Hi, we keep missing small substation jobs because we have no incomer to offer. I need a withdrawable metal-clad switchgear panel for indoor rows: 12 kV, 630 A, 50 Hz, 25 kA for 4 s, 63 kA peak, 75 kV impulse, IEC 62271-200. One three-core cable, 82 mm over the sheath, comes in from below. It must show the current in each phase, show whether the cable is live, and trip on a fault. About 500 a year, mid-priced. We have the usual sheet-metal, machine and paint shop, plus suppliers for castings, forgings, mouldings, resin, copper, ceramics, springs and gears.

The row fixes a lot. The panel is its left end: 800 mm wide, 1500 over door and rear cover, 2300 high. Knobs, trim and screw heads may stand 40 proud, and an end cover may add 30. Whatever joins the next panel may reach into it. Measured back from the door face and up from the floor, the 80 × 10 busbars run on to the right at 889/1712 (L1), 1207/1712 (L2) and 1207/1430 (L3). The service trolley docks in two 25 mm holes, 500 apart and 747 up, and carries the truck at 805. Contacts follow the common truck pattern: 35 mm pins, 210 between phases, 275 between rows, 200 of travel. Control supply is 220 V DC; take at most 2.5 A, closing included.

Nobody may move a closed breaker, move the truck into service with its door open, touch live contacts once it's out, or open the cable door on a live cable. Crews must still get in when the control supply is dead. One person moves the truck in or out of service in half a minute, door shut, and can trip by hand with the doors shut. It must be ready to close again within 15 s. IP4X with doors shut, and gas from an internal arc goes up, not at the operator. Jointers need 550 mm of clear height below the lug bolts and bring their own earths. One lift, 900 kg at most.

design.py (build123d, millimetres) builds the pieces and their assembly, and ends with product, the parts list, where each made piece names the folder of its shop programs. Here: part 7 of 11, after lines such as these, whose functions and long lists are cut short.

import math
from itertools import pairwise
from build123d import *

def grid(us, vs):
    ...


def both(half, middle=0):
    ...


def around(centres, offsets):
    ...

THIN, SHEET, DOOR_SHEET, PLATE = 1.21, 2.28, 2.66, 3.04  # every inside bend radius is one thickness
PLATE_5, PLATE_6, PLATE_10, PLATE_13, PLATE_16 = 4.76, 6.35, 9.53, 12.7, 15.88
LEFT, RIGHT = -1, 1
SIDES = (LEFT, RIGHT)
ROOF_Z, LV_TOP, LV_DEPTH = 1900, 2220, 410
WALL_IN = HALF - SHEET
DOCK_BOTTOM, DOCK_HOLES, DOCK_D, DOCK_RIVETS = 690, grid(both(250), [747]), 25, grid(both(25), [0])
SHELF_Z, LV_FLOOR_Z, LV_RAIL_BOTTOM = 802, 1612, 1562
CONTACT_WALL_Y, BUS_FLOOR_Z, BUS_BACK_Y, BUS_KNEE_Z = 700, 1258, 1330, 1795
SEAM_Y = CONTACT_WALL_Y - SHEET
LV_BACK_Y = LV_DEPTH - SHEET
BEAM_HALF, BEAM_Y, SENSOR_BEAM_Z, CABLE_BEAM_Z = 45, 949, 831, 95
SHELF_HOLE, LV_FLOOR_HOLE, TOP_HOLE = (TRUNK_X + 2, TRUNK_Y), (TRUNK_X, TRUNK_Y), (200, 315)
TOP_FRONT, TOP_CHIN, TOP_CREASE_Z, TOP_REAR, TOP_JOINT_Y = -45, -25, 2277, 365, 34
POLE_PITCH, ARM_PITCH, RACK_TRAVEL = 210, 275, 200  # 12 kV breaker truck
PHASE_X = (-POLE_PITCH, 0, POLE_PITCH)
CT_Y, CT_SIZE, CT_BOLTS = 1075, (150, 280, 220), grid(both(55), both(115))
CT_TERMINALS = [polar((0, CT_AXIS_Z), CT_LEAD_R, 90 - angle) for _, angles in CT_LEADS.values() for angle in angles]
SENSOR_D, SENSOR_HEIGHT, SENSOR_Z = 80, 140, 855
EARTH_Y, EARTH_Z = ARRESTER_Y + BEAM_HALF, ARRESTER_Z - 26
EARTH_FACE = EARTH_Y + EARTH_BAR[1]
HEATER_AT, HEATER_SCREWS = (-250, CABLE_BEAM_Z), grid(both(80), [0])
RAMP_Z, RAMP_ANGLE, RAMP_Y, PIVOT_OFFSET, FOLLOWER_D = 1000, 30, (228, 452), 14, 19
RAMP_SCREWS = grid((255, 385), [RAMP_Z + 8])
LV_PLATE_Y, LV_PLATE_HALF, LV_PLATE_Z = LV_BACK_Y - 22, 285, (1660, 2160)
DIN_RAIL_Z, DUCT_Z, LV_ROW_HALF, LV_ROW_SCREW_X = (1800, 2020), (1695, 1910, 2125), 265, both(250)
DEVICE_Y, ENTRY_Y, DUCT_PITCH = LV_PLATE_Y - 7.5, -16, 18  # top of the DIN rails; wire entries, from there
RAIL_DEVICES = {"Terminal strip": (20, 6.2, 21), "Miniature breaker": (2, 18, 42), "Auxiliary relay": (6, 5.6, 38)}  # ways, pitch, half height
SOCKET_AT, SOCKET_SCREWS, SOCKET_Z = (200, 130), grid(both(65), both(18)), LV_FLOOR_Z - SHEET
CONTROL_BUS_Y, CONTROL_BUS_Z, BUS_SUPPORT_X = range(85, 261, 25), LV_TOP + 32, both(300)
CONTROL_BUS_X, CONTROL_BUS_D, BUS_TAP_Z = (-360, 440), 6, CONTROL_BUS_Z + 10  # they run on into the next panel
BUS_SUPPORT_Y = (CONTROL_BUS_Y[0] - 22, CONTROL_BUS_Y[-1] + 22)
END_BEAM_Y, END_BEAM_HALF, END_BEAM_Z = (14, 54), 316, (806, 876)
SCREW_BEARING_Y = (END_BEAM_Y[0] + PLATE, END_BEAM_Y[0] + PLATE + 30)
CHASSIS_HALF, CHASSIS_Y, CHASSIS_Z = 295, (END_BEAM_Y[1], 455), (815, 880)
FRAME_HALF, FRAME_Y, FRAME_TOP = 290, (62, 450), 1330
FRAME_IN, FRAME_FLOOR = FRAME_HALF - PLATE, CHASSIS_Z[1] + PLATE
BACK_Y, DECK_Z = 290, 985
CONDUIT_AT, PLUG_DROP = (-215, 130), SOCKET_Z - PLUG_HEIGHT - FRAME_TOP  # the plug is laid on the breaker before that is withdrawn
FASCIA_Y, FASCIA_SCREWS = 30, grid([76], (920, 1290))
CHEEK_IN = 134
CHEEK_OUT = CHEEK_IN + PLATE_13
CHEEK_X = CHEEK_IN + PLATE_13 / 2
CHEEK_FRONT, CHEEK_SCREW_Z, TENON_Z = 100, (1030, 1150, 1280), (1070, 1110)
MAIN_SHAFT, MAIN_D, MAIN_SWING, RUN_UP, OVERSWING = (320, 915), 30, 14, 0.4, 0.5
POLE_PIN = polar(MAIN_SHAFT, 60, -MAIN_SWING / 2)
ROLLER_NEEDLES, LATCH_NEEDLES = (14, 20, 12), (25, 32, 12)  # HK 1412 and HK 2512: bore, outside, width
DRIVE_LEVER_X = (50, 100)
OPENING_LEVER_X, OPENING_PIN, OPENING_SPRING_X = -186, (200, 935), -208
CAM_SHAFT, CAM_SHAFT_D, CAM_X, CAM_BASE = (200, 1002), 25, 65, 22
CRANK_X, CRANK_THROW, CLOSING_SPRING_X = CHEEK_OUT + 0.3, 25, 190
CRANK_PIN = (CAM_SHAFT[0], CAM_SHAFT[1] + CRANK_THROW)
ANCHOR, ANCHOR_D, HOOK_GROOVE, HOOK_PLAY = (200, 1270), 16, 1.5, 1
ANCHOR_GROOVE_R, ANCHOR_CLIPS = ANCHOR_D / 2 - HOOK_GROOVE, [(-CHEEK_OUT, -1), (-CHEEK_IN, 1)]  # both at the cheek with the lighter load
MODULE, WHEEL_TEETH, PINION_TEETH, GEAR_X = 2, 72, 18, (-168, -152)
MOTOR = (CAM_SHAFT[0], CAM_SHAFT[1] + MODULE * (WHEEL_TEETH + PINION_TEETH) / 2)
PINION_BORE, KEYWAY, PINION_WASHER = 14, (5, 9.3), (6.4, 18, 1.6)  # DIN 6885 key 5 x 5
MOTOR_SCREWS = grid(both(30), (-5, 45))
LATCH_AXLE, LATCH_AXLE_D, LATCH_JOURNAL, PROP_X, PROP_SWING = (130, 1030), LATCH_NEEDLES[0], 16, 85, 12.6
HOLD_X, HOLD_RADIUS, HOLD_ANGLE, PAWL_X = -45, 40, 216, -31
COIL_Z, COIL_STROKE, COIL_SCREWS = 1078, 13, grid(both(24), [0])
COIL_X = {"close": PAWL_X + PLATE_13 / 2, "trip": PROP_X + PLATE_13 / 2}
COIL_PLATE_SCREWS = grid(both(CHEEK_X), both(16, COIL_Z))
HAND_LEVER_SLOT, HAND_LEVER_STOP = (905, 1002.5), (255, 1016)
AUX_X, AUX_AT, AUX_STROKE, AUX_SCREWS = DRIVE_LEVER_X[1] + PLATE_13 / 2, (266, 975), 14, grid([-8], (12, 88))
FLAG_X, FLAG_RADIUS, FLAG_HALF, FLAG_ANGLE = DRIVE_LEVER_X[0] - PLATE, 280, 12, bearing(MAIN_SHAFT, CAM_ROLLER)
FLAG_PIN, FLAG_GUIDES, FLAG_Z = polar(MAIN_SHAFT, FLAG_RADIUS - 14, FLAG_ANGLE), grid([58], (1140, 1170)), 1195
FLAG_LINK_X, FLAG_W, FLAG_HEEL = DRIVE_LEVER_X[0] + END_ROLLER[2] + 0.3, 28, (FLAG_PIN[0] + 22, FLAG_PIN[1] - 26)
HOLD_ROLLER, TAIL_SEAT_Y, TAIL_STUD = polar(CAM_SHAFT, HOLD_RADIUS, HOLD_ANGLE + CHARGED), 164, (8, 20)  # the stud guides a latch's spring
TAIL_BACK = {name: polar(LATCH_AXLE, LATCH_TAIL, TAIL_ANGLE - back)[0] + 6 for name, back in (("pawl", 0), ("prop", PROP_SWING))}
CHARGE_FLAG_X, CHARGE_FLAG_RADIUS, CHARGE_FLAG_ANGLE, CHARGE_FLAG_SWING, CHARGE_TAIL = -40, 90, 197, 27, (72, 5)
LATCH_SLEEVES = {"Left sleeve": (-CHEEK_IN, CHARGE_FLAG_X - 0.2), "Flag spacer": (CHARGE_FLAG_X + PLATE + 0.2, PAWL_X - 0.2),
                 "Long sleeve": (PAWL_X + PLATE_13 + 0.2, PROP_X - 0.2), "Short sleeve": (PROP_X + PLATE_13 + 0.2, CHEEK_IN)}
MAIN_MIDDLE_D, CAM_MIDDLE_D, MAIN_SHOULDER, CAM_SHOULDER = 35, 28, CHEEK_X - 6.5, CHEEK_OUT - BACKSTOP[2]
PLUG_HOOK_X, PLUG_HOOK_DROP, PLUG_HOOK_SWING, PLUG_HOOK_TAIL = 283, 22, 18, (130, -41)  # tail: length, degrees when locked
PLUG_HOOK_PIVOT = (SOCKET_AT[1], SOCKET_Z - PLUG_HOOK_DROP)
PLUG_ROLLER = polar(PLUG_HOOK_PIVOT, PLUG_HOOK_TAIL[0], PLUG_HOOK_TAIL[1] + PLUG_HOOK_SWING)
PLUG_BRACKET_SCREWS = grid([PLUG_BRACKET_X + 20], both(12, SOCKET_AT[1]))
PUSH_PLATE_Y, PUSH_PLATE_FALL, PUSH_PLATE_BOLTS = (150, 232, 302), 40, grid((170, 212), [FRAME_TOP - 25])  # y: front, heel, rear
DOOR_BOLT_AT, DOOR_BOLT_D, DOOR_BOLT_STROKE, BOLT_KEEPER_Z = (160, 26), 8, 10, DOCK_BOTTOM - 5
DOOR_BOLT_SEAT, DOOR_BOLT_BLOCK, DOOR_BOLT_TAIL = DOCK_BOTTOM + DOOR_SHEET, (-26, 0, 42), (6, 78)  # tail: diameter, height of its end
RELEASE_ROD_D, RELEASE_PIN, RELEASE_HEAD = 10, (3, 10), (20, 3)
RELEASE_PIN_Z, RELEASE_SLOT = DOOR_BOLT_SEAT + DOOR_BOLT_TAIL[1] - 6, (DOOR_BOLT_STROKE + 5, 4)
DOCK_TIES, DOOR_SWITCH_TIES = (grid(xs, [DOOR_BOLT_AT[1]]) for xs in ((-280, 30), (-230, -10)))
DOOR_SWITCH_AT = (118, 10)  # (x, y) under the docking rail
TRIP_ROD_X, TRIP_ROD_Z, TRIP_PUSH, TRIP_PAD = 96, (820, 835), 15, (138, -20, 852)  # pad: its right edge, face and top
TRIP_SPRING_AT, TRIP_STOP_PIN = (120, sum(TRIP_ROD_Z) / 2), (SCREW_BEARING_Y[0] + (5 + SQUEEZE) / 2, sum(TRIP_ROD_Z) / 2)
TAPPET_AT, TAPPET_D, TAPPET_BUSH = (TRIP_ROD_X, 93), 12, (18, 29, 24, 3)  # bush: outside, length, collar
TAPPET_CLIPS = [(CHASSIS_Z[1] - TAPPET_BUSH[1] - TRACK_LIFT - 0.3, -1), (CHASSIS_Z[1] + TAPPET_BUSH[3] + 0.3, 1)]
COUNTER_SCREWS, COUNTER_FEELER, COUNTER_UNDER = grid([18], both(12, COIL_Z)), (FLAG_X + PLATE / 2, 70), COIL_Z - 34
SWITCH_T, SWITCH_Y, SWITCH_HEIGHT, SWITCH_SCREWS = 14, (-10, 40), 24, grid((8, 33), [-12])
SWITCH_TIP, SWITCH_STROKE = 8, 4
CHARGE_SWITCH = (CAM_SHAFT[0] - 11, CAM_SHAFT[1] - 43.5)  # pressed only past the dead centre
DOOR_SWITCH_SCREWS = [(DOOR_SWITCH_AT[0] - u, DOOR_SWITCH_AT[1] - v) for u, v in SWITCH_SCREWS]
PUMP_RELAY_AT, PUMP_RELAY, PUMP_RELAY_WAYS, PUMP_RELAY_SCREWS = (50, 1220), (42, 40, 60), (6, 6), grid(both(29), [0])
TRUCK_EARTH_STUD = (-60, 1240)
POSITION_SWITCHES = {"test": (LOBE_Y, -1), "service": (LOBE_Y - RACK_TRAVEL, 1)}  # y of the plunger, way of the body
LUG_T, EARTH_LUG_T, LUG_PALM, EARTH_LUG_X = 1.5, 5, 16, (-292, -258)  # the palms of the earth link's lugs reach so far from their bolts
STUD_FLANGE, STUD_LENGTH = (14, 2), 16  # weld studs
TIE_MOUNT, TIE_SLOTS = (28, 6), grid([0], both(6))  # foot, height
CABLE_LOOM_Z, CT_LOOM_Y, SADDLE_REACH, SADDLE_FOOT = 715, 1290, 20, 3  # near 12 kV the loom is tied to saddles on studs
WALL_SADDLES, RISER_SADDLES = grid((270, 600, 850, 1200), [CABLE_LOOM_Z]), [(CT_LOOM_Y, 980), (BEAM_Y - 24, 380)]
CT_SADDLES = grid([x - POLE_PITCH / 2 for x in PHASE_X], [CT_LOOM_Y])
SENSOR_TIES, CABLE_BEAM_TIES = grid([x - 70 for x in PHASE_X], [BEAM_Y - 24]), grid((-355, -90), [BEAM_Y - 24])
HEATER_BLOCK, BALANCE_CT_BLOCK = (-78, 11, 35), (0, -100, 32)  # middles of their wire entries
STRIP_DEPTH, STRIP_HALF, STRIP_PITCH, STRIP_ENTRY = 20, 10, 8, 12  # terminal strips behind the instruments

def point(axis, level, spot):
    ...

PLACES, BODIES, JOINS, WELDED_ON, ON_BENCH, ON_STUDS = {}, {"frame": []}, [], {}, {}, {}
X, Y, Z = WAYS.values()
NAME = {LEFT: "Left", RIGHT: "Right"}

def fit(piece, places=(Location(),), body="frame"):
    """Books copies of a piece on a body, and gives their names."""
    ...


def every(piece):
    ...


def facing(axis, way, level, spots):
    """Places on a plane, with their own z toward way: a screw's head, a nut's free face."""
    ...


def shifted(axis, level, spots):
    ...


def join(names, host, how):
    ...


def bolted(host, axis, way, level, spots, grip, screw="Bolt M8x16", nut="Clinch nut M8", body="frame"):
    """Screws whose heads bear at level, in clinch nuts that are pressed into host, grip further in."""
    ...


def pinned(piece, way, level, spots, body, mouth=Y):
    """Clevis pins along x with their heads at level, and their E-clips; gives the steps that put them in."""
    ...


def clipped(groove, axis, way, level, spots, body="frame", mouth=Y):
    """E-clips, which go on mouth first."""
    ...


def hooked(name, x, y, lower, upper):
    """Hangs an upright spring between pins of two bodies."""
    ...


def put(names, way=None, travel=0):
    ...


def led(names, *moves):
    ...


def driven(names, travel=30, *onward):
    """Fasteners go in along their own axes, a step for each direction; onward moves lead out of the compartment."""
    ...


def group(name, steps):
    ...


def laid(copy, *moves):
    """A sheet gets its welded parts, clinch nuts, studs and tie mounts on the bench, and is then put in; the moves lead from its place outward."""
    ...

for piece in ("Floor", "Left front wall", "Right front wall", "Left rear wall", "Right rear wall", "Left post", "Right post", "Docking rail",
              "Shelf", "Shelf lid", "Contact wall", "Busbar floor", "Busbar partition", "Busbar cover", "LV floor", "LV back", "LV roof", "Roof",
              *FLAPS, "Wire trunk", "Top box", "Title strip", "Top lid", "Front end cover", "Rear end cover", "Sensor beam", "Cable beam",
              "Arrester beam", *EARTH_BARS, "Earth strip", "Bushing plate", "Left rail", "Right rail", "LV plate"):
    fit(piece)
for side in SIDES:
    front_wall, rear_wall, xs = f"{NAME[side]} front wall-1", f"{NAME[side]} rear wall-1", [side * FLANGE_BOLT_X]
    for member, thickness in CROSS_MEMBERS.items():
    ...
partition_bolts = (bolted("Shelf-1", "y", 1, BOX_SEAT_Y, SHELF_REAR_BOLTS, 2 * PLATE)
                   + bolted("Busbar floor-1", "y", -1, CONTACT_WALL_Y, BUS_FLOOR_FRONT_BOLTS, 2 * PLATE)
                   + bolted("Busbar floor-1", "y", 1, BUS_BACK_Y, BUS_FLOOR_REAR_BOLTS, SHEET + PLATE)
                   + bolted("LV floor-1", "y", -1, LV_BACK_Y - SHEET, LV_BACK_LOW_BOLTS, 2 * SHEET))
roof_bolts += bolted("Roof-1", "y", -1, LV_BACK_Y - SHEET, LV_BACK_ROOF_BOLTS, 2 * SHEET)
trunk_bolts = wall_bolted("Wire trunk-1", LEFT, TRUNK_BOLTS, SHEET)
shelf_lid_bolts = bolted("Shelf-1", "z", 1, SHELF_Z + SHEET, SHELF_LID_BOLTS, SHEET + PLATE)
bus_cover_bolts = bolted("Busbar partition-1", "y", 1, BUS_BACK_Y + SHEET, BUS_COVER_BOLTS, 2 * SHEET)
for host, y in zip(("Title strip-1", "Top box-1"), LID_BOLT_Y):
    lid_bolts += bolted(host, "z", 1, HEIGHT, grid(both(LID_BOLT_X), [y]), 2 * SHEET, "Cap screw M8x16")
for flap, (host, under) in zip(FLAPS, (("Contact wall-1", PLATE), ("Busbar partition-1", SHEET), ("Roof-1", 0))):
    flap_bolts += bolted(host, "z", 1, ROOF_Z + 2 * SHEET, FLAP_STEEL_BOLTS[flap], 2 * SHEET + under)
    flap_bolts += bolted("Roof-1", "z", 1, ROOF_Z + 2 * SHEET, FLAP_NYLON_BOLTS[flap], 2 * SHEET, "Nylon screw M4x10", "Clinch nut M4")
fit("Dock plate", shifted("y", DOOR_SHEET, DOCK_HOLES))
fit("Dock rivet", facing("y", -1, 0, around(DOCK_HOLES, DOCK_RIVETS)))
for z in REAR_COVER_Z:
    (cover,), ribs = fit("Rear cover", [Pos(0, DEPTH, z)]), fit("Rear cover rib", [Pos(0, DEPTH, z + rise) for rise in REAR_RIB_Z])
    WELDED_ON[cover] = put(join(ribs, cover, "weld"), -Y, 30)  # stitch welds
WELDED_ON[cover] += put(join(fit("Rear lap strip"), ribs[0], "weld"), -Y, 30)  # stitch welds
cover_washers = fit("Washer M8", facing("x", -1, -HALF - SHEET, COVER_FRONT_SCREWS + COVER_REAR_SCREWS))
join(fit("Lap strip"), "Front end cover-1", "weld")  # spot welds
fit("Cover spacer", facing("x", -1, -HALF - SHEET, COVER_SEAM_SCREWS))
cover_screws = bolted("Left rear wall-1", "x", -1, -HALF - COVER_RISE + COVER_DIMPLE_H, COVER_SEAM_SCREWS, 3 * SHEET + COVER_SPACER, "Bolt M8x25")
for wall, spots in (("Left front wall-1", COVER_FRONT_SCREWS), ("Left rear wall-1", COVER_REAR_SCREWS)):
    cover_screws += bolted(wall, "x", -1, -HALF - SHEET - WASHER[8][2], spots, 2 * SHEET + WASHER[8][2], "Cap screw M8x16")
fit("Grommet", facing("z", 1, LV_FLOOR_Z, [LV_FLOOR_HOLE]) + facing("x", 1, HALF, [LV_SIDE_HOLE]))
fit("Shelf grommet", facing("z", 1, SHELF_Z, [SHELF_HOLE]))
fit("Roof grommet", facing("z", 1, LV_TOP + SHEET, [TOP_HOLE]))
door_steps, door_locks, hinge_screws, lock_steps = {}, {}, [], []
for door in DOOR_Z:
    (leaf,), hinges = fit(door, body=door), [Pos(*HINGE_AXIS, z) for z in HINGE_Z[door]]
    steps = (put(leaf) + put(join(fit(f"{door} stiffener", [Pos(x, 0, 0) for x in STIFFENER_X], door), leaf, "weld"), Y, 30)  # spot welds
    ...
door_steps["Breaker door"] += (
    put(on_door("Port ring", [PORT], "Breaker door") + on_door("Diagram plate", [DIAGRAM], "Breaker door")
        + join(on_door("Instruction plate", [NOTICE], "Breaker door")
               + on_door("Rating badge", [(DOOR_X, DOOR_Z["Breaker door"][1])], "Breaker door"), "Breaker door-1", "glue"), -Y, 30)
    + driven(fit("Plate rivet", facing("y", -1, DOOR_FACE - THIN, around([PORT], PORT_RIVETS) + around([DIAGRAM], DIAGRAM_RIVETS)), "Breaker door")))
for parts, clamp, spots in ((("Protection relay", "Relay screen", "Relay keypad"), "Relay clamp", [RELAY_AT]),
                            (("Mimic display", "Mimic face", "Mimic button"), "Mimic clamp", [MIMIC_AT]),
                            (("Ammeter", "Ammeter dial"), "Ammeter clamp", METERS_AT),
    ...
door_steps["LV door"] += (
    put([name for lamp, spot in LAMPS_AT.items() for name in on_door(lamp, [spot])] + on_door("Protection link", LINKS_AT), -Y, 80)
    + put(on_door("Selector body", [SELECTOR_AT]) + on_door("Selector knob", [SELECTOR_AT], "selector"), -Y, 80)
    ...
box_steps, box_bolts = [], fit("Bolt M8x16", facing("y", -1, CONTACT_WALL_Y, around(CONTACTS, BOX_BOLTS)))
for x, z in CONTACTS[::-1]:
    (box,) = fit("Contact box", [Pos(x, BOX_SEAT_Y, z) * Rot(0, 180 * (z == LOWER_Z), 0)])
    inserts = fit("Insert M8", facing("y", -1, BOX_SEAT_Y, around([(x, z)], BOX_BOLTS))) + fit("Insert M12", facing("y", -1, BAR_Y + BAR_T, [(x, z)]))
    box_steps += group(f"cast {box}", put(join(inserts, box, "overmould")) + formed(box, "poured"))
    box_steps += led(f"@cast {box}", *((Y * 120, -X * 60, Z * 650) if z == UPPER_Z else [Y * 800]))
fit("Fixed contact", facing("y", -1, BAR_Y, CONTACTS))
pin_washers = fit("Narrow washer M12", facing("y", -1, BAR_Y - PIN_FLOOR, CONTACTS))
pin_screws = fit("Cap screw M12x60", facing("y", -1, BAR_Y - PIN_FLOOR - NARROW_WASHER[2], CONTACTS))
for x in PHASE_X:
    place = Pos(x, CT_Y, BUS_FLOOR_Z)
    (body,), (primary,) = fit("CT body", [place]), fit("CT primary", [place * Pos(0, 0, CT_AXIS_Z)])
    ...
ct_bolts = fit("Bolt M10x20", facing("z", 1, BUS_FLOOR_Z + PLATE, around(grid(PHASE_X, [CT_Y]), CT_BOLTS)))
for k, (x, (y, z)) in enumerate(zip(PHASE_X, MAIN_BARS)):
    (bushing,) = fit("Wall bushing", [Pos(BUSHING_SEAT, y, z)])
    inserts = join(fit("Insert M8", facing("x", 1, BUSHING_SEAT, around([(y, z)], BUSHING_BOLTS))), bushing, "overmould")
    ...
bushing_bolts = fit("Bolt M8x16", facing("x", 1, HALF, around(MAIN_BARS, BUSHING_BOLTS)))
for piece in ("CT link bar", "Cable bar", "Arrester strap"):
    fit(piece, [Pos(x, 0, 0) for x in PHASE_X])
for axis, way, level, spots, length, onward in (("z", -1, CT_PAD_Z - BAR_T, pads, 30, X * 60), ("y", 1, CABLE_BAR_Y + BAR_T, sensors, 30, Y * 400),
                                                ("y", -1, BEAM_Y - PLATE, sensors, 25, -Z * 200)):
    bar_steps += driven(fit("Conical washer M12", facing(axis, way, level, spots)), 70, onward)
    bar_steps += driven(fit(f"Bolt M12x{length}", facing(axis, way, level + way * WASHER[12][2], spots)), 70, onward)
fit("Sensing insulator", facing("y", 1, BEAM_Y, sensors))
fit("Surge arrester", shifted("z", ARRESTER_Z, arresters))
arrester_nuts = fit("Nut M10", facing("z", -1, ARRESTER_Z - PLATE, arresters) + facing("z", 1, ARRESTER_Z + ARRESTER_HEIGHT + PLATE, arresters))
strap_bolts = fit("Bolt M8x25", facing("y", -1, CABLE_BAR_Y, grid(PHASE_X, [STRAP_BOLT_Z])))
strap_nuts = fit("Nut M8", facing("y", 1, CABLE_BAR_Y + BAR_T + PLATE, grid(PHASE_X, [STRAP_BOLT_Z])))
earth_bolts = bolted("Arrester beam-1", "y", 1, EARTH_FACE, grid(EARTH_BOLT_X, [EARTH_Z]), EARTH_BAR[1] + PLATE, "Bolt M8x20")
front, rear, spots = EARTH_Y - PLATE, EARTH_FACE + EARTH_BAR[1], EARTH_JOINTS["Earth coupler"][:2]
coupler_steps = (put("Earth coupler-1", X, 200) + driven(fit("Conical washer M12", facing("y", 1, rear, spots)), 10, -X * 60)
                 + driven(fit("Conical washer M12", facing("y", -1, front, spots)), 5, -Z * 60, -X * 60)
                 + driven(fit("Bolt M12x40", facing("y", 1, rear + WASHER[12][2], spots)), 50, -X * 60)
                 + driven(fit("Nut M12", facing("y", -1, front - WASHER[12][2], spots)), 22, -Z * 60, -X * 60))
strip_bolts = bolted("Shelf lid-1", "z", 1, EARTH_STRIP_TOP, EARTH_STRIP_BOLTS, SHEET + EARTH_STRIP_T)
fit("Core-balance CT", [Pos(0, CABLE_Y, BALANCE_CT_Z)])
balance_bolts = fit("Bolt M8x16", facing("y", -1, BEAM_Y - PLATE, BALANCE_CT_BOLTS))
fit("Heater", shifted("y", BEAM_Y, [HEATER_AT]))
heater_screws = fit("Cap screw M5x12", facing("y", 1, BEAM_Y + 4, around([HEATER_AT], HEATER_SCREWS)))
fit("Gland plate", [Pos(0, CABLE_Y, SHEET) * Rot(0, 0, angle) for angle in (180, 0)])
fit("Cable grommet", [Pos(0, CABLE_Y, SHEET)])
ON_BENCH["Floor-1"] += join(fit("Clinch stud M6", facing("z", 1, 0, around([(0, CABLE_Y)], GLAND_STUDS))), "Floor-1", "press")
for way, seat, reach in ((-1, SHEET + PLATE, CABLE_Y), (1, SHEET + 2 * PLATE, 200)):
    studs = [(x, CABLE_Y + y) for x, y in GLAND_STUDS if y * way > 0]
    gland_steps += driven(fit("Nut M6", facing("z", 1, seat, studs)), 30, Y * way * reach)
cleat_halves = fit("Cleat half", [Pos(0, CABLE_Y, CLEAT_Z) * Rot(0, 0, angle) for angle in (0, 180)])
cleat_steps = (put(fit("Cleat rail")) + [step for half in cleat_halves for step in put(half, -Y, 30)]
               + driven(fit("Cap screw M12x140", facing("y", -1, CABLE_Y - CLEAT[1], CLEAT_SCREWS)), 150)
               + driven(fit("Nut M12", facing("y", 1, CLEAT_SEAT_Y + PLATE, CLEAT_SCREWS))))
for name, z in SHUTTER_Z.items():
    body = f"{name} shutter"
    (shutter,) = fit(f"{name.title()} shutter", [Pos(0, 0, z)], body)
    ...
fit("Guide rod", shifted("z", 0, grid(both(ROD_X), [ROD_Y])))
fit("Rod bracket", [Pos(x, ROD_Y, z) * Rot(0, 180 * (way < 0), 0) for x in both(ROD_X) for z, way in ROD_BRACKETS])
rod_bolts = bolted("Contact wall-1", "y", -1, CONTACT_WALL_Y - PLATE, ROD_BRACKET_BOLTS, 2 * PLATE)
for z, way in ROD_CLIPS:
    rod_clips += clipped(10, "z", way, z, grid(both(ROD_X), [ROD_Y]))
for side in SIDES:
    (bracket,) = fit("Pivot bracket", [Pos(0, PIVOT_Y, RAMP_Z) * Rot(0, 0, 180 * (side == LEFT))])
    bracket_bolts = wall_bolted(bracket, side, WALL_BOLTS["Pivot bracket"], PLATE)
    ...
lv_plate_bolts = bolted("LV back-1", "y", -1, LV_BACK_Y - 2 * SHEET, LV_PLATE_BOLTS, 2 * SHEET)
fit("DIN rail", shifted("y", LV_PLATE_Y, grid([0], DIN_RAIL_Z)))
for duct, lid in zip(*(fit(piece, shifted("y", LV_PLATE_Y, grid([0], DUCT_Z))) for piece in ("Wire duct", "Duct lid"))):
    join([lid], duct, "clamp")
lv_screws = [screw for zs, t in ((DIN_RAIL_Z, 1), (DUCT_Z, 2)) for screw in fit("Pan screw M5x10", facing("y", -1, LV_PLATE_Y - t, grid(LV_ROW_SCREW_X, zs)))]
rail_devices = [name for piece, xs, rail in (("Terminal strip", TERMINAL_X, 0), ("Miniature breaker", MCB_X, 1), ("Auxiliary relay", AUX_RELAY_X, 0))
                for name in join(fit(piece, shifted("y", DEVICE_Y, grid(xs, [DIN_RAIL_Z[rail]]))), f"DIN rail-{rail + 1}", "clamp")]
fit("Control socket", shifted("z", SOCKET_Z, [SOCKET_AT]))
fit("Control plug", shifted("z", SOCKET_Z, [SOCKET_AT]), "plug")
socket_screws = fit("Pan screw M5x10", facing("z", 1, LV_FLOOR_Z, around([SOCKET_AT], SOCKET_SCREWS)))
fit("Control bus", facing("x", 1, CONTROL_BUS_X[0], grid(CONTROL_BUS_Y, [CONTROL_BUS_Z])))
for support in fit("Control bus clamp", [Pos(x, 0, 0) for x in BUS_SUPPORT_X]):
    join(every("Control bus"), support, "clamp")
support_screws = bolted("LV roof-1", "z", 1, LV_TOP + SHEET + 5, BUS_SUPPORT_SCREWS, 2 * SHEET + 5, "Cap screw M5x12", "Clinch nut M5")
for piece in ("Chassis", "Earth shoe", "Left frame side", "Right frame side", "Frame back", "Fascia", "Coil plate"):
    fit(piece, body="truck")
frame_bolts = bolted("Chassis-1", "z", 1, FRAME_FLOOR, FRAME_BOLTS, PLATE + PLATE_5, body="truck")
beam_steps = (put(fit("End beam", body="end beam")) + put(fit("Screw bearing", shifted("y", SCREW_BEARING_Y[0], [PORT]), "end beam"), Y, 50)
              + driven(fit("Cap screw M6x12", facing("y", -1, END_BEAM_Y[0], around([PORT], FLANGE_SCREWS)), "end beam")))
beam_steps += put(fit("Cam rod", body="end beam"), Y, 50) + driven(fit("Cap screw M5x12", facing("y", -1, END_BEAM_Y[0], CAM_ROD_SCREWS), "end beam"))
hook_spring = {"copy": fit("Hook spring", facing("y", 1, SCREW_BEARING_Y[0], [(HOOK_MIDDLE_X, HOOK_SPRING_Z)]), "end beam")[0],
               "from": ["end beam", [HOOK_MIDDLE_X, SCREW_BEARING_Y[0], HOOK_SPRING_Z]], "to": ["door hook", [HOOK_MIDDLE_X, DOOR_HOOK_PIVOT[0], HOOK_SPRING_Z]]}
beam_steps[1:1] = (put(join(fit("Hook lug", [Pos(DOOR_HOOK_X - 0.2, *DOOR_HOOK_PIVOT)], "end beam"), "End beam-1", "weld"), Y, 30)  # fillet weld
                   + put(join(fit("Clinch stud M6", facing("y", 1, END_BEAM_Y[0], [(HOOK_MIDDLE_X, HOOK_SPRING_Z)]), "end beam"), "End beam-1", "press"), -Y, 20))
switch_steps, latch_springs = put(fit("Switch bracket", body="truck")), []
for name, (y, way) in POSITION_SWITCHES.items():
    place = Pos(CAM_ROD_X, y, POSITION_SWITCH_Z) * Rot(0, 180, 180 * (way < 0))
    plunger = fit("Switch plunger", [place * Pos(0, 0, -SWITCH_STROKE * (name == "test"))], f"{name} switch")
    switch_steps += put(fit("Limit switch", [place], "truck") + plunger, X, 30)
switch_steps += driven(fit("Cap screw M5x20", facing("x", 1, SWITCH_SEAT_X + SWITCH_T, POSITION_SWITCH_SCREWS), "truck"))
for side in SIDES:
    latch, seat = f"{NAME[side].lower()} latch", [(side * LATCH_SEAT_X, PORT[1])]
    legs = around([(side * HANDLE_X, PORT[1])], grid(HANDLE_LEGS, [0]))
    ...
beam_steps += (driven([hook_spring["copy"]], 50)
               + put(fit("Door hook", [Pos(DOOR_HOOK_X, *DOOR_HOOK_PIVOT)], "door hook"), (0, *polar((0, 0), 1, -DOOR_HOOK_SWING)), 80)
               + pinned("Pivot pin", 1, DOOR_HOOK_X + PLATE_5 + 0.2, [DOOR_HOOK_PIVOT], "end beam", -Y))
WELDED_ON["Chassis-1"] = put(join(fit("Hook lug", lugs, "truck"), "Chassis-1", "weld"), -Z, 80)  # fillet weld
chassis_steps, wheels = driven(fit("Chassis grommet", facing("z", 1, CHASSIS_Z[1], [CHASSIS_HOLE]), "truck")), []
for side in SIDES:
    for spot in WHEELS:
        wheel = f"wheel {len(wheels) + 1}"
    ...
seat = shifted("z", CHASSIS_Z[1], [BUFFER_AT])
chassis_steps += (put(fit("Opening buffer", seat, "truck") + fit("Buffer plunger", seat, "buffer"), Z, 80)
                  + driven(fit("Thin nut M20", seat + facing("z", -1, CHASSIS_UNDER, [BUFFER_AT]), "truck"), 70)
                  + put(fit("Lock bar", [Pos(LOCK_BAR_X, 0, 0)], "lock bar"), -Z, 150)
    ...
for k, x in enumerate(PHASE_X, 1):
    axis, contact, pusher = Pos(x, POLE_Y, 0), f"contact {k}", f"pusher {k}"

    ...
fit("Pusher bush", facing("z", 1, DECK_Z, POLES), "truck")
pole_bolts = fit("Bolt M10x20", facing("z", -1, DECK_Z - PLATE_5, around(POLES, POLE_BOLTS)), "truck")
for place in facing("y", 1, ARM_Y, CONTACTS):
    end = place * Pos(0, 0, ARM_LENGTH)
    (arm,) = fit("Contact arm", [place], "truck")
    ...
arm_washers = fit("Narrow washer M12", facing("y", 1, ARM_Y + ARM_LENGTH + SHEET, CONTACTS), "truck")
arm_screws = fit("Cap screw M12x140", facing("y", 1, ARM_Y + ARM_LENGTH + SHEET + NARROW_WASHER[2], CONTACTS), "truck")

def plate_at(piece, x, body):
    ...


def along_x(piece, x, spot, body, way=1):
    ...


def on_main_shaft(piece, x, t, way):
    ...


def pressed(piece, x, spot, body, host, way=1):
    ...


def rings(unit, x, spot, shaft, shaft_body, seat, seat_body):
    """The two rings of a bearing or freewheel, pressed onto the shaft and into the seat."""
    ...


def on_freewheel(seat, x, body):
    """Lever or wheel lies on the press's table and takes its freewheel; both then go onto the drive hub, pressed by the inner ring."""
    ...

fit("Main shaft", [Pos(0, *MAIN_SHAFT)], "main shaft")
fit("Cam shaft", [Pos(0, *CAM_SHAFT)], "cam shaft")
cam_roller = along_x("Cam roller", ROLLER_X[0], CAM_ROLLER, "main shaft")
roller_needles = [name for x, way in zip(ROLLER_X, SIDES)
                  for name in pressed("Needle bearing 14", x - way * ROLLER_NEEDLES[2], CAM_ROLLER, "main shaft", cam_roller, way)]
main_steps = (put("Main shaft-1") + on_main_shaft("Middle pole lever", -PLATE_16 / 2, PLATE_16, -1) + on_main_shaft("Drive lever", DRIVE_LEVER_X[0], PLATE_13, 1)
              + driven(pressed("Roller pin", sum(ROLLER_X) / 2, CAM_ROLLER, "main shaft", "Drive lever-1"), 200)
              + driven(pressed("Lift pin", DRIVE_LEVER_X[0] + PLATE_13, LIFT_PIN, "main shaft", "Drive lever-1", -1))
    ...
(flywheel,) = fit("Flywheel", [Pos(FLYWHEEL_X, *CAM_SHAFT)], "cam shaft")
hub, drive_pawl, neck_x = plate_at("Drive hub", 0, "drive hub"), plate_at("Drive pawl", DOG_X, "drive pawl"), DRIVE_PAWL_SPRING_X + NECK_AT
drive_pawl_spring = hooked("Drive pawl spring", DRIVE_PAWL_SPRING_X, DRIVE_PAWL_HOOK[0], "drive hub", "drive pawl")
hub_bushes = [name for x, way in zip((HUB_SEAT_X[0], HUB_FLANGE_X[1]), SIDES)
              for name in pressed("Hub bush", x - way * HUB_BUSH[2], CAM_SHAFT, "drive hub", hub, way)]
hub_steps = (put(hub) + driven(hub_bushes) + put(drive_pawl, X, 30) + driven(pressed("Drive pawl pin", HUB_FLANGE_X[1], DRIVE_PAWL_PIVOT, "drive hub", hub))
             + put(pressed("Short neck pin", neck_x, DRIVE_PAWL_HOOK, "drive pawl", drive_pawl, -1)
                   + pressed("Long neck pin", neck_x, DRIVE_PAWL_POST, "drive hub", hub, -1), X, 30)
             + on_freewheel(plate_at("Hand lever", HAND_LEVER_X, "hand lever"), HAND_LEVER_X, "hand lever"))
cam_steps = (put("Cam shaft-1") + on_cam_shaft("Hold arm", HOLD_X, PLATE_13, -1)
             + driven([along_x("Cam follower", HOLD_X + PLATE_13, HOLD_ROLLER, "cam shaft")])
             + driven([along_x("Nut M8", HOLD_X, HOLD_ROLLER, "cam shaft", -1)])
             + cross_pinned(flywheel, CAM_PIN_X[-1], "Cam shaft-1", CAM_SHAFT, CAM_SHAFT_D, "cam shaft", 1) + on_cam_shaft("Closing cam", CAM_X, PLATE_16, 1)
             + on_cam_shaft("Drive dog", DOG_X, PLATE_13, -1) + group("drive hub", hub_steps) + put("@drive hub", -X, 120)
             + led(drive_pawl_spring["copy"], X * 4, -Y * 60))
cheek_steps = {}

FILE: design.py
for side in SIDES:
    cheek = plate_at(f"{NAME[side]} cheek", side * CHEEK_X - PLATE_13 / 2, "truck")
    cheek_steps[side] = put(cheek) + put(rings("Bearing 6006", side * CHEEK_X - 6.5, MAIN_SHAFT, "Main shaft-1", "main shaft", cheek, "truck"), X, 30)
cheek_steps[LEFT] += put(rings("Bearing 6006", -CHEEK_X - 6.5, CAM_SHAFT, hub, "drive hub", "Left cheek-1", "truck"), X, 30)
cheek_steps[RIGHT] += put(rings("Backstop", CAM_SHOULDER, CAM_SHAFT, "Cam shaft-1", "cam shaft", "Right cheek-1", "truck"), X, 30)  # against rebound
cheek_steps[LEFT] += (put(fit("Charging motor", [Pos(-CHEEK_IN, *MOTOR)], "truck") + fit("Motor shaft", [Pos(-CHEEK_IN, *MOTOR)], "motor"), X, 50)
                      + driven(fit("Cap screw M5x20", facing("x", -1, -CHEEK_OUT, around([MOTOR], MOTOR_SCREWS)), "truck"), 50)
                      + put(fit("Motor pinion", [Pos(0, *MOTOR)], "motor"), -X, 30)
                      + driven([along_x("Pinion washer", GEAR_X[0], MOTOR, "motor", -1)])
                      + driven([along_x("Cap screw M6x12", GEAR_X[0] - PINION_WASHER[2], MOTOR, "motor", -1)])
                      + driven(pressed("Stop pin", -CHEEK_OUT, HAND_LEVER_STOP, "truck", "Left cheek-1")))
cheek_steps[RIGHT] += (put(fit("Auxiliary switch", [Pos(AUX_X, *AUX_AT)], "truck") + fit("Auxiliary plunger", [Pos(AUX_X, *AUX_AT)], "auxiliary plunger"), -X, 30)
                       + driven(fit("Cap screw M5x20", facing("x", 1, CHEEK_OUT, around([AUX_AT], AUX_SCREWS)), "truck")))
place = [Pos(CHEEK_OUT + SWITCH_T / 2, *CHARGE_SWITCH)]
cheek_steps[RIGHT] += (put(fit("Limit switch", place, "truck") + fit("Switch plunger", place, "charge switch"), X, 30)
                       + driven(fit("Cap screw M5x20", facing("x", 1, CHEEK_OUT + SWITCH_T, around([CHARGE_SWITCH], SWITCH_SCREWS)), "truck")))
sleeves = [along_x(piece, x, LATCH_AXLE, "truck") for piece, (x, _) in LATCH_SLEEVES.items()]
(charge_flag,) = fit("Charge flag", [Pos(CHARGE_FLAG_X, *LATCH_AXLE) * Rot(CHARGE_FLAG_ANGLE - 180, 0, 0)], "charge flag")
latch_steps = []
for piece, x, latch in (("Closing pawl", PAWL_X, "pawl"), ("Trip prop", PROP_X, "prop")):
    needles = pressed("Needle bearing 25", x + (PLATE_13 - LATCH_NEEDLES[2]) / 2, LATCH_AXLE, latch, f"{piece}-1")
    latch_steps += group(latch, put(plate_at(piece, x, latch)) + driven(needles))
latch_steps += put(along_x("Latch axle", 0, LATCH_AXLE, "truck"))
for name in (sleeves[0], charge_flag, sleeves[1], "@pawl", sleeves[2], "@prop", sleeves[3]):
    latch_steps += put(name, X, 300)
ON_BENCH["Coil plate-1"] = join(fit("Clinch stud M8", facing("y", -1, TAIL_SEAT_Y + PLATE, grid(COIL_X.values(), [COIL_Z])), "truck"), "Coil plate-1", "press")
coil_steps, coil_screws = [], []
for name, x in COIL_X.items():
    seat = shifted("y", CHEEK_FRONT - PLATE, [(x, COIL_Z)])
    coil_steps += put(fit("Release coil", seat, "truck") + fit(f"{name.title()} button", seat, f"{name} button"), -Y, 60)
    coil_screws += fit("Pan screw M5x10", facing("y", -1, CHEEK_FRONT - PLATE - 3, around([(x, COIL_Z)], COIL_SCREWS)), "truck")
tail_springs = [{"copy": fit(f"{latch.title()} spring", facing("y", 1, TAIL_BACK[latch], [(COIL_X[coil], COIL_Z)]), "truck")[0],
                 "from": [latch, [COIL_X[coil], TAIL_BACK[latch], COIL_Z]], "to": ["truck", [COIL_X[coil], TAIL_SEAT_Y, COIL_Z]]}
                for latch, coil in (("pawl", "close"), ("prop", "trip"))]
opening_spring = hooked("Opening spring", OPENING_SPRING_X, OPENING_PIN[0], "main shaft", "truck")
closing_spring = hooked("Closing spring", CLOSING_SPRING_X, CRANK_PIN[0], "cam shaft", "truck")
hook_reach = CRANK_PIN[1] - closing_spring["from"][1][2]
for end in ("from", "to"):  # the crank pin turns in its hook, so the length counts from the pin's middle
    closing_spring[end][1][2] += hook_reach

mechanism_steps = (
    cam_steps + group("main shaft", main_steps) + put("@main shaft", -Z, 150)
    + group("latches", latch_steps) + put("@latches", (0, -0.8, 0.6), 150)
    + [step for side in SIDES for step in group(f"{NAME[side]} cheek", cheek_steps[side]) + put(f"@{NAME[side]} cheek", X * side, 300)]
    + put(along_x("Spring anchor", 0, ANCHOR, "truck"), X, 480)
    + put([clip for x, way in ANCHOR_CLIPS for clip in clipped(12, "x", way, x, [ANCHOR], "truck")], -Y, 25)
    + on_freewheel(fit("Charging wheel", [Pos(0, *CAM_SHAFT)], "drive hub")[0], GEAR_X[0], "drive hub")
    + put(plate_at("Spring crank", CRANK_X, "cam shaft"), X, 100)
    + driven(join(fit("Cross pin 6", facing("y", -1, CAM_SHAFT[0] + 20, [(CRANK_X + PLATE_16 / 2, CAM_SHAFT[1])]), "cam shaft"), "Cam shaft-1", "press"), 60)
    + driven(pressed("Crank pin", CRANK_X, CRANK_PIN, "cam shaft", "Spring crank-1"), 90)
    + on_main_shaft("Opening lever", OPENING_LEVER_X, PLATE_13, -1)
    + driven(pressed("Opening pin", OPENING_LEVER_X + PLATE_13, OPENING_PIN, "main shaft", "Opening lever-1", -1), 70)
    + [step for side in SIDES for step in on_main_shaft("Pole lever", side * POLE_PITCH - PLATE_16 / 2, PLATE_16, side)]
    + put(closing_spring["copy"], X, 60) + put(opening_spring["copy"], -X, 60))
pole_levers = dict(zip((0, -POLE_PITCH, POLE_PITCH), every("Middle pole lever") + every("Pole lever")))
pole_pins = [name for x, way in zip(PHASE_X, (-1, -1, 1)) for name in pressed("Pole pin", x - way * 17.5, POLE_PIN, "main shaft", pole_levers[x], way)]
cheek_screws = fit("Cap screw M6x16", facing("y", 1, BACK_Y, grid(both(CHEEK_X), CHEEK_SCREW_Z)), "truck")
coil_plate_screws = fit("Cap screw M6x12", facing("y", -1, CHEEK_FRONT - PLATE, COIL_PLATE_SCREWS), "truck")
ramp_steps, fascia_screws = [], []
for side in SIDES:
    join([f"{NAME[side]} frame side-1"], "Frame back-1", "weld")  # fillet welds
    fascia_screws += fit("Pan screw M5x10", facing("x", side, side * (FRAME_HALF + SHEET), FASCIA_SCREWS), "truck")
    ramp_steps += (put(fit("Shutter ramp", [Pos(side * (FRAME_HALF + PLATE_13 / 2), 0, RAMP_Z)], "truck"), X * side, 30)
                   + driven(fit("Bolt M8x12", facing("x", -side, side * FRAME_IN, RAMP_SCREWS), "truck"), 70))
fit("Conduit gland", shifted("z", FRAME_TOP, [CONDUIT_AT]), "truck")
fit("Lock nut M32", facing("z", -1, FRAME_TOP - PLATE_5, [CONDUIT_AT]), "truck")

# ---------------------------------------------------------------- Interlocks and counter
ramp_steps += (put(plate_at("Push plate", FRAME_HALF, "truck"), X, 30)
               + driven(fit("Bolt M8x12", facing("x", -1, FRAME_IN, PUSH_PLATE_BOLTS), "truck"), 70))
(plug_roller,) = fit("End roller", facing("x", 1, PLUG_HOOK_X + PLATE_5, [PLUG_ROLLER]), "plug hook")
plug_lock_steps = (
    group("plug lock", put(fit("Plug hook", [Pos(PLUG_HOOK_X, *PLUG_HOOK_PIVOT) * Rot(PLUG_HOOK_SWING, 0, 0)], "plug hook")) + driven([plug_roller])
          + pinned("Lever pin", -1, PLUG_HOOK_X, [PLUG_ROLLER], "plug hook") + put(fit("Plug hook bracket"), X, 30)
          + pinned("Pivot pin", -1, PLUG_HOOK_X - 0.2, [PLUG_HOOK_PIVOT], "frame"))
    + led("@plug lock", -X * 8, Y * 70, -X * 60, -Z * 60, -Y * 400) + driven(fit("Pan screw M5x10", facing("z", 1, LV_FLOOR_Z, PLUG_BRACKET_SCREWS))))
for keeper, door in (("Hook keeper", "Breaker door"), ("Bolt keeper", "Cable door")):
    door_steps[door][1:1] = put(join(fit(keeper, body=door), f"{door}-1", "weld"), Y, 30)  # spot welds
seat = shifted("z", DOOR_BOLT_SEAT, [DOOR_BOLT_AT])
door_bolt_steps = (led(fit("Bolt solenoid", seat) + fit("Door bolt", seat, "door bolt"), Z * 18, Y * 80)
                   + driven(fit("Pan screw M5x10", facing("z", -1, DOCK_BOTTOM, around([DOOR_BOLT_AT], COIL_SCREWS)))))
place = Plane(point("z", DOCK_BOTTOM - SWITCH_T / 2, DOOR_SWITCH_AT), Z, -Y).location
door_bolt_steps += (put(fit("Limit switch", [place]) + fit("Switch plunger", [place * Pos(0, 0, 1 - SWITCH_STROKE)], "door switch"), -Z, 30)
                    + driven(bolted("Docking rail-1", "z", -1, DOCK_BOTTOM - SWITCH_T, DOOR_SWITCH_SCREWS, SWITCH_T + DOOR_SHEET,
                                    "Cap screw M5x20", "Clinch nut M5")))
fit("Release rod", shifted("z", 0, [DOOR_BOLT_AT]), "door release")
join(fit("Release pin", facing("y", 1, DOOR_BOLT_AT[1] - RELEASE_PIN[1] / 2, [(DOOR_BOLT_AT[0], RELEASE_PIN_Z)]), "door bolt"), "Door bolt-1", "press")
trip_spring = {"copy": fit("Trip rod spring", facing("y", -1, END_BEAM_Y[0], [TRIP_SPRING_AT]), "end beam")[0],
               "from": ["end beam", list(point("y", END_BEAM_Y[0], TRIP_SPRING_AT))],
               "to": ["emergency trip", list(point("y", TRIP_PAD[1] + PLATE_5, TRIP_SPRING_AT))]}
beam_steps[1:1] = put(join(fit("Clinch stud M6", facing("y", -1, SCREW_BEARING_Y[0], [TRIP_SPRING_AT]), "end beam"), "End beam-1", "press"), Y, 60)
beam_steps += (driven([trip_spring["copy"]], 50) + put(fit("Trip rod", body="emergency trip"), -Y, 340)
               + driven(pressed("Collar pin", TRIP_ROD_X + 15, TRIP_STOP_PIN, "emergency trip", "Trip rod-1", -1), 25, Y * 50))
chassis_steps += (driven(join(fit("Tappet bush", shifted("z", CHASSIS_Z[1], [TAPPET_AT]), "truck"), "Chassis-1", "press"), 40)
                  + put(fit("Trip tappet", shifted("z", 0, [TAPPET_AT]), "trip tappet"), Z, 70)
                  + led([clip for z, way in TAPPET_CLIPS for clip in clipped(10, "z", way, z, [TAPPET_AT], "trip tappet", -X)], X * 25))
flag = plate_at("Position flag", FLAG_LINK_X, "position flag")
WELDED_ON[flag] = put(join([plate_at("Flag keeper", FLAG_LINK_X, "position flag")], flag, "weld"), -X, 10)
flag_steps = (put(fit("End roller", facing("x", 1, DRIVE_LEVER_X[0], [FLAG_PIN]), "main shaft")
                  + fit("End roller", facing("x", 1, DRIVE_LEVER_X[0], FLAG_GUIDES), "truck"), -Y, 80)
              + laid(flag, -Y * 80)
              + pinned("Lever pin", -1, FLAG_X, FLAG_GUIDES, "truck") + pinned("Lever pin", -1, FLAG_X, [FLAG_PIN], "main shaft"))
back = BACK_Y - PLATE_5
(truck_stud,) = join(fit("Weld stud M6", facing("y", -1, back, [TRUCK_EARTH_STUD]), "truck"), "Frame back-1", "weld")
truck_nut = fit("Nut M6", facing("y", -1, back - STUD_FLANGE[1] - LUG_T, [TRUCK_EARTH_STUD]), "truck")
relay_steps = (driven([truck_stud]) + put(fit("Anti-pump relay", shifted("y", back, [PUMP_RELAY_AT]), "truck"), -Y, 250)
               + driven(fit("Pan screw M5x10", facing("y", -1, back - 4, around([PUMP_RELAY_AT], PUMP_RELAY_SCREWS)), "truck")))
counter_steps = (led(fit("Counter", body="truck") + fit("Counter feeler", [Pos(*COUNTER_FEELER, 0)], "counter"), Z * 30, -Y * 120)
                 + driven(fit("Pan screw M5x10", facing("y", -1, CHEEK_FRONT - PLATE - 3, COUNTER_SCREWS), "truck"), 80))


# ---------------------------------------------------------------- Wiring
PHASES = {"L1": "yellow", "L2": "green", "L3": "red"}
SUPPLIES = [("control+", "control-"), ("motor+", "motor-"), ("signal+", "signal-"), ("heating L", "heating N")]
METERING, PROTECTION, SENSING = ([f"{circuit} {phase}" for phase in PHASES] for circuit in ("metering", "protection", "sensing"))
CONTROL_WIRE = ("1.5 mm2 black flex", 0.5)
WIRES = {  # size, colour and amps, where they aren't the control wire's
    **{net: (f"2.5 mm2 {colour} flex", 5) for nets in (METERING, PROTECTION) for net, colour in zip(nets, PHASES.values())},
    **{net: (f"1.5 mm2 {colour} flex", 0.01) for net, colour in zip(SENSING, PHASES.values())},
    **{f"bus {net}": (f"2.5 mm2 {colour} flex", 1) for nets in SUPPLIES for net, colour in zip(nets, ("brown", "blue"))},
    **dict.fromkeys(("metering N", "protection N", "residual N"), ("2.5 mm2 blue flex", 1)), "residual": ("2.5 mm2 black flex", 1),
    **dict.fromkeys(("heater L", "heater N"), ("1.5 mm2 white silicone", 0.5)),
    "PE": ("2.5 mm2 green-yellow flex", 0), **dict.fromkeys(("door PE", "shutter PE"), ("6 mm2 green-yellow flex", 0)),
    "truck PE": ("120 mm2 green-yellow flex", 0)}
STRIPS = [["metering N", "protection N", "residual N", *METERING, *PROTECTION, "residual"],  # current transformers
          ["PE", None, None, *SENSING, "cable dead", "signal-", "heater L", "heater N", "close order", "door shut"],  # cable compartment
          [None, None, "PE", *sum(SUPPLIES, ()), "door shut", "close", "trip", "charged", "open", "closed", "test", "service", "not in service"]]  # controls
PLUG_NETS = ["control-", "close", "trip", *SUPPLIES[1], "charged", "signal+", "open", "closed", "test", "service", "PE"]
DUCT_Y, DUCT_LANES, LOOMS = DEVICE_Y + ENTRY_Y, (0, -8, 6, -3), []

class Loom:
    """A harness. Each end lists the nets on its pins, and the pins of a net are chained in the order of the ends."""

    def __init__(self, name, after):
        self.name, self.after, self.ends, self.holds, self.runs, self.pins = name, after, {}, {}, [], {}
        LOOMS.append(self)

    def end(self, on, by, at, out, nets, across=X, pitch=STRIP_PITCH, **more):
        name = on.replace("-", " ")
        name += " b" * (name in self.ends)
        self.ends[name] = {"on": on, "by": by, "at": list(at), "out": list(out), "row": list(across), "pitch": pitch, **more}
        for pin, net in enumerate(nets, 1):
            self.pins.setdefault(net, []).append(f"{name}.{pin}")
        return name

    def rings(self, on, d, seats, out, stud, nets):
        return self.end(on, f"ring M{d}", sum(seats, Vector()) / len(seats), out, nets, stud, pins={str(k): list(at) for k, at in enumerate(seats, 1)})

    def hold(self, at, along, **how):
        name = f"h{len(self.holds) + 1}"
        self.holds[name] = {"at": list(at), "along": list(along), **how}
        return name

    def mount(self, host, seat, normal, along, radius, body="frame"):
        """A tie on a mount that is stuck to host."""
        mounts = join(fit("Tie mount", [Plane(seat, along, normal).location], body), host, "glue")
        ON_BENCH.setdefault(host, []).extend(mounts)
        return self.hold(Vector(seat) + normal * (TIE_MOUNT[1] + radius), along, tie=mounts[0])

    def saddle(self, host, t, seat, normal, along, radius):
        """A tie on a saddle that a nut holds on a stud in host, a sheet of thickness t."""
        place = Plane(seat, [abs(v) for v in along], normal).location
        saddles = fit("Tie saddle", [place])
        ON_BENCH[host] += join(fit("Clinch stud M6", [place * Pos(0, SADDLE_REACH, -t)]), host, "press")
        ON_STUDS.setdefault(host, []).extend(driven(saddles) + driven(fit("Nut M6", [place * Pos(0, SADDLE_REACH, SADDLE_FOOT)])))
        return self.hold(Vector(seat) + normal * (TIE_MOUNT[1] + radius), along, tie=saddles[0])

    def on_wall(self, spot, along, radius):
        return self.saddle(f"Left {'front' if spot[0] < SEAM_Y else 'rear'} wall-1", SHEET, point("x", -WALL_IN, spot), X, along, radius)

    def run(self, start, *onward, free=0, **how):
        """From an end or hold, by way of points, to the next. What moves has a free length; the rest is dressed along the points."""
        self.runs.append({"via": [start, free, *map(list, onward[:-1]), onward[-1]], "dressed": not free, **how})
        return onward[-1]

    def ducted(self, duct, side, devices):
        """The loom opens in the mouth of a duct, and its branches lie side by side as far as their (copy, nets) on the rails."""
        z = DUCT_Z[duct]
        mouth = self.hold((side * LV_ROW_HALF, DUCT_Y, z), -X * side)
        for (copy, nets), lane in zip(devices, DUCT_LANES):
            piece, _, number = copy.rpartition("-")
            (x, _, rail), (ways, pitch, height) = PLACES[piece][int(number) - 1].position, RAIL_DEVICES[piece]
            way = math.copysign(1, z - rail)
            end = self.end(copy, "ferrule", (x - (ways - len(nets)) * pitch / 2, DUCT_Y, rail + way * height), Z * way, nets, pitch=pitch)
            self.run(mouth, (x, DUCT_Y + lane, z), (x, DUCT_Y + lane, z - way * 32), end)
        return mouth

    def listed(self):
        wires = [[net, a, b, *WIRES.get(net, CONTROL_WIRE)] for net, pins in self.pins.items() if net for a, b in pairwise(pins)]
        return {"name": self.name, "after": self.after, "ends": self.ends, "holds": self.holds, "runs": self.runs, "wires": wires}


terminals, breakers = list(zip(every("Terminal strip"), STRIPS)), list(zip(every("Miniature breaker"), SUPPLIES))[::-1]
RISER_X, WALL_LOOM_X = LV_PLATE_HALF + 20, 16 - WALL_IN

# From the top buses to the miniature breakers
loom = Loom("Supply loom", "Control bus-1")
duct = loom.ducted(2, RIGHT, [(copy, [f"bus {net}" for net in nets]) for copy, nets in breakers])
taps = loom.rings("Control bus clamp-2", 4, [Vector(BUS_SUPPORT_X[1], y, BUS_TAP_Z) for y in CONTROL_BUS_Y], -X, Z,
                  [f"bus {net}" for nets in SUPPLIES for net in nets])
over = BUS_TAP_Z + 8
tie = loom.run(taps, (80, sum(BUS_SUPPORT_Y) / 2, over), (80, TOP_REAR - 15, over), loom.mount("Top box-1", (130, TOP_REAR - SHEET, over), -Y, X, 6.5))
loom.run(tie, (TOP_HOLE[0], TOP_REAR - 15, over), (*TOP_HOLE, over - 15), (*TOP_HOLE, LV_TOP - 40), (RISER_X, DUCT_Y, LV_TOP - 40),
         (RISER_X, DUCT_Y, DUCT_Z[2]), duct)

# From the miniature breakers to the terminals, the position relays and the control socket
loom = Loom("Panel loom", "@LV plate")
upper = loom.ducted(1, RIGHT, breakers)
relays = [(copy, [position, "signal-", "door shut", "close"]) for copy, position in zip(every("Auxiliary relay"), POSITION_SWITCHES)]
relays[-1][1].extend(["signal+", "not in service"])  # the service relay's break contact
lower = loom.ducted(0, RIGHT, (terminals[2:] + relays)[::-1])
tie = loom.mount("LV plate-1", (RISER_X, LV_BACK_Y - 2 * SHEET, DIN_RAIL_Z[0]), -Y, -Z, 8)
loom.run(upper, (RISER_X, DUCT_Y, DUCT_Z[1]), tie)
loom.run(lower, (RISER_X, DUCT_Y, DUCT_Z[0]), tie)
tie = loom.run(lower, (340, DUCT_Y, DUCT_Z[0]), (-WALL_LOOM_X, 290, 1740), loom.mount("Right front wall-1", (WALL_IN, 240, 1740), -X, -Y, 6.5))
loom.run(tie, (-WALL_LOOM_X, SOCKET_AT[1], 1740), (*SOCKET_AT, 1740), loom.end("Control socket-1", "solder", (*SOCKET_AT, SOCKET_Z), Z, PLUG_NETS))

# From the terminals down the wire trunk to the cable compartment
loom = Loom("Field loom", "@LV plate")
tie = loom.mount("Left front wall-1", (-WALL_IN, 260, DUCT_Z[0]), X, -Y, 8.5)
loom.run(loom.ducted(0, LEFT, terminals[:2]), (WALL_LOOM_X, DUCT_Y, DUCT_Z[0]), tie)
front, seam, beams, rear = (loom.on_wall(spot, Y, 10.5) for spot in WALL_SADDLES)
fork = loom.run(tie, (*LV_FLOOR_HOLE, DUCT_Z[0]), loom.hold((*SHELF_HOLE, SHELF_Z - 25), -Z), cover="spiral")
loom.run(fork, (*SHELF_HOLE, CABLE_LOOM_Z), front, cover="spiral")
loom.run(front, seam, cover="spiral")
at, level, (tie_x, tie_y) = point("z", DOOR_BOLT_SEAT, DOOR_BOLT_AT) + Vector(DOOR_BOLT_BLOCK), DOOR_BOLT_SEAT + 3.5, DOCK_TIES[0]
ties = [loom.hold((*spot, level), X, tie="Docking rail-1") for spot in DOCK_TIES]
loom.run(fork, (*SHELF_HOLE, level), (tie_x - 30, 70, level), (tie_x - 25, tie_y, level), ties[0])
for here, there in pairwise(ties):
    loom.run(here, there)
loom.run(ties[-1], (at.X - 80, tie_y, level), at + Z * 32 - X * 75, at + Z * 32, loom.end("Bolt solenoid-1", "ferrule", at, Z, ["cable dead", "signal-"]))
level, at = DOCK_BOTTOM - 3.5, point("z", DOCK_BOTTOM - SWITCH_T / 2, DOOR_SWITCH_AT) + Vector(-SWITCH_Y[1], SWITCH_HEIGHT / 2)
first, last = (loom.hold((*spot, level), X, tie="Docking rail-1") for spot in DOOR_SWITCH_TIES)
loom.run(fork, (*SHELF_HOLE, level - 8), (tie_x - 20, 70, level - 8), (tie_x, tie_y, level - 6), first)
loom.run(loom.run(first, last), loom.end("Limit switch-4", "screw", at, -X, ["close order", "door shut"], Y, 4))
loom.run(seam, (-342, SEAM_Y - 20, CABLE_LOOM_Z), (-342, SEAM_Y + 30, CABLE_LOOM_Z), (WALL_LOOM_X, 800, CABLE_LOOM_Z), beams, cover="spiral")
loom.run(beams, rear, cover="spiral")
loom.run(rear, (-368, EARTH_FACE + 8, CABLE_LOOM_Z - 30), (-368, EARTH_FACE + 8, EARTH_Z + 96), (EARTH_LUG_X[0], EARTH_FACE + 4, EARTH_Z + 50),
         loom.rings("Earth bar-1", 8, [Vector(EARTH_LUG_X[0], EARTH_FACE, EARTH_Z + 3)], Z, Y, ["PE"]))
ct_back = CT_Y + CT_SIZE[1] / 2
tie = loom.run(rear, (WALL_LOOM_X, CT_LOOM_Y, CABLE_LOOM_Z), loom.on_wall(RISER_SADDLES[0], Z, 7.5), cover="spiral")
corner = [(WALL_LOOM_X, CT_LOOM_Y, BUS_FLOOR_Z - 14)]
for k, x in enumerate(PHASE_X):
    tie = loom.run(tie, *corner[k:], loom.saddle("Busbar floor-1", PLATE, (*CT_SADDLES[k], BUS_FLOOR_Z), -Z, X, 7.5))
    seats = [point("y", ct_back, spot) for spot in around([(x, BUS_FLOOR_Z)], CT_TERMINALS)]
    loom.run(tie, (x - 40, CT_LOOM_Y, BUS_FLOOR_Z - 30), (x, CT_LOOM_Y - 10, 1160), (x, ct_back + 8, 1160),
             loom.rings(f"CT body-{k + 1}", 5, seats, -Z, Y, [METERING[k], "metering N", PROTECTION[k], "protection N"]))
tie, under = beams, SENSOR_BEAM_Z - BEAM_HALF - 3.5
corner = [(WALL_LOOM_X + 10, SENSOR_TIES[0][1], CABLE_LOOM_Z + 20), (-340, SENSOR_TIES[0][1], under)]
for k, (x, spot) in enumerate(zip(PHASE_X, SENSOR_TIES)):
    tie = loom.run(tie, *corner[2 * k:], loom.hold((*spot, under), X, tie="Sensor beam-1"))
    loom.run(tie, (x - 30, BEAM_Y - 5, under - 25), (x, BEAM_Y + 7, under - 25),
             loom.end(f"Sensing insulator-{k + 1}", "screw", (x, BEAM_Y + 7, SENSOR_Z - SENSOR_D / 2), -Z, [SENSING[k]]))
(tie_x, tie_y), over = CABLE_BEAM_TIES[1], CABLE_BEAM_Z + BEAM_HALF + 3.5
tie = loom.run(beams, (WALL_LOOM_X, tie_y, CABLE_LOOM_Z - 30), loom.on_wall(RISER_SADDLES[1], -Z, 5), cover="spiral")
loom.run(tie, loom.end("Heater-1", "ferrule", point("y", BEAM_Y, HEATER_AT) + Vector(HEATER_BLOCK), Z, ["heater L", "heater N"]))
first, last = (loom.hold((*spot, over), X, tie="Cable beam-1") for spot in CABLE_BEAM_TIES)
tie = loom.run(loom.run(tie, (WALL_LOOM_X, tie_y, over), first), last)
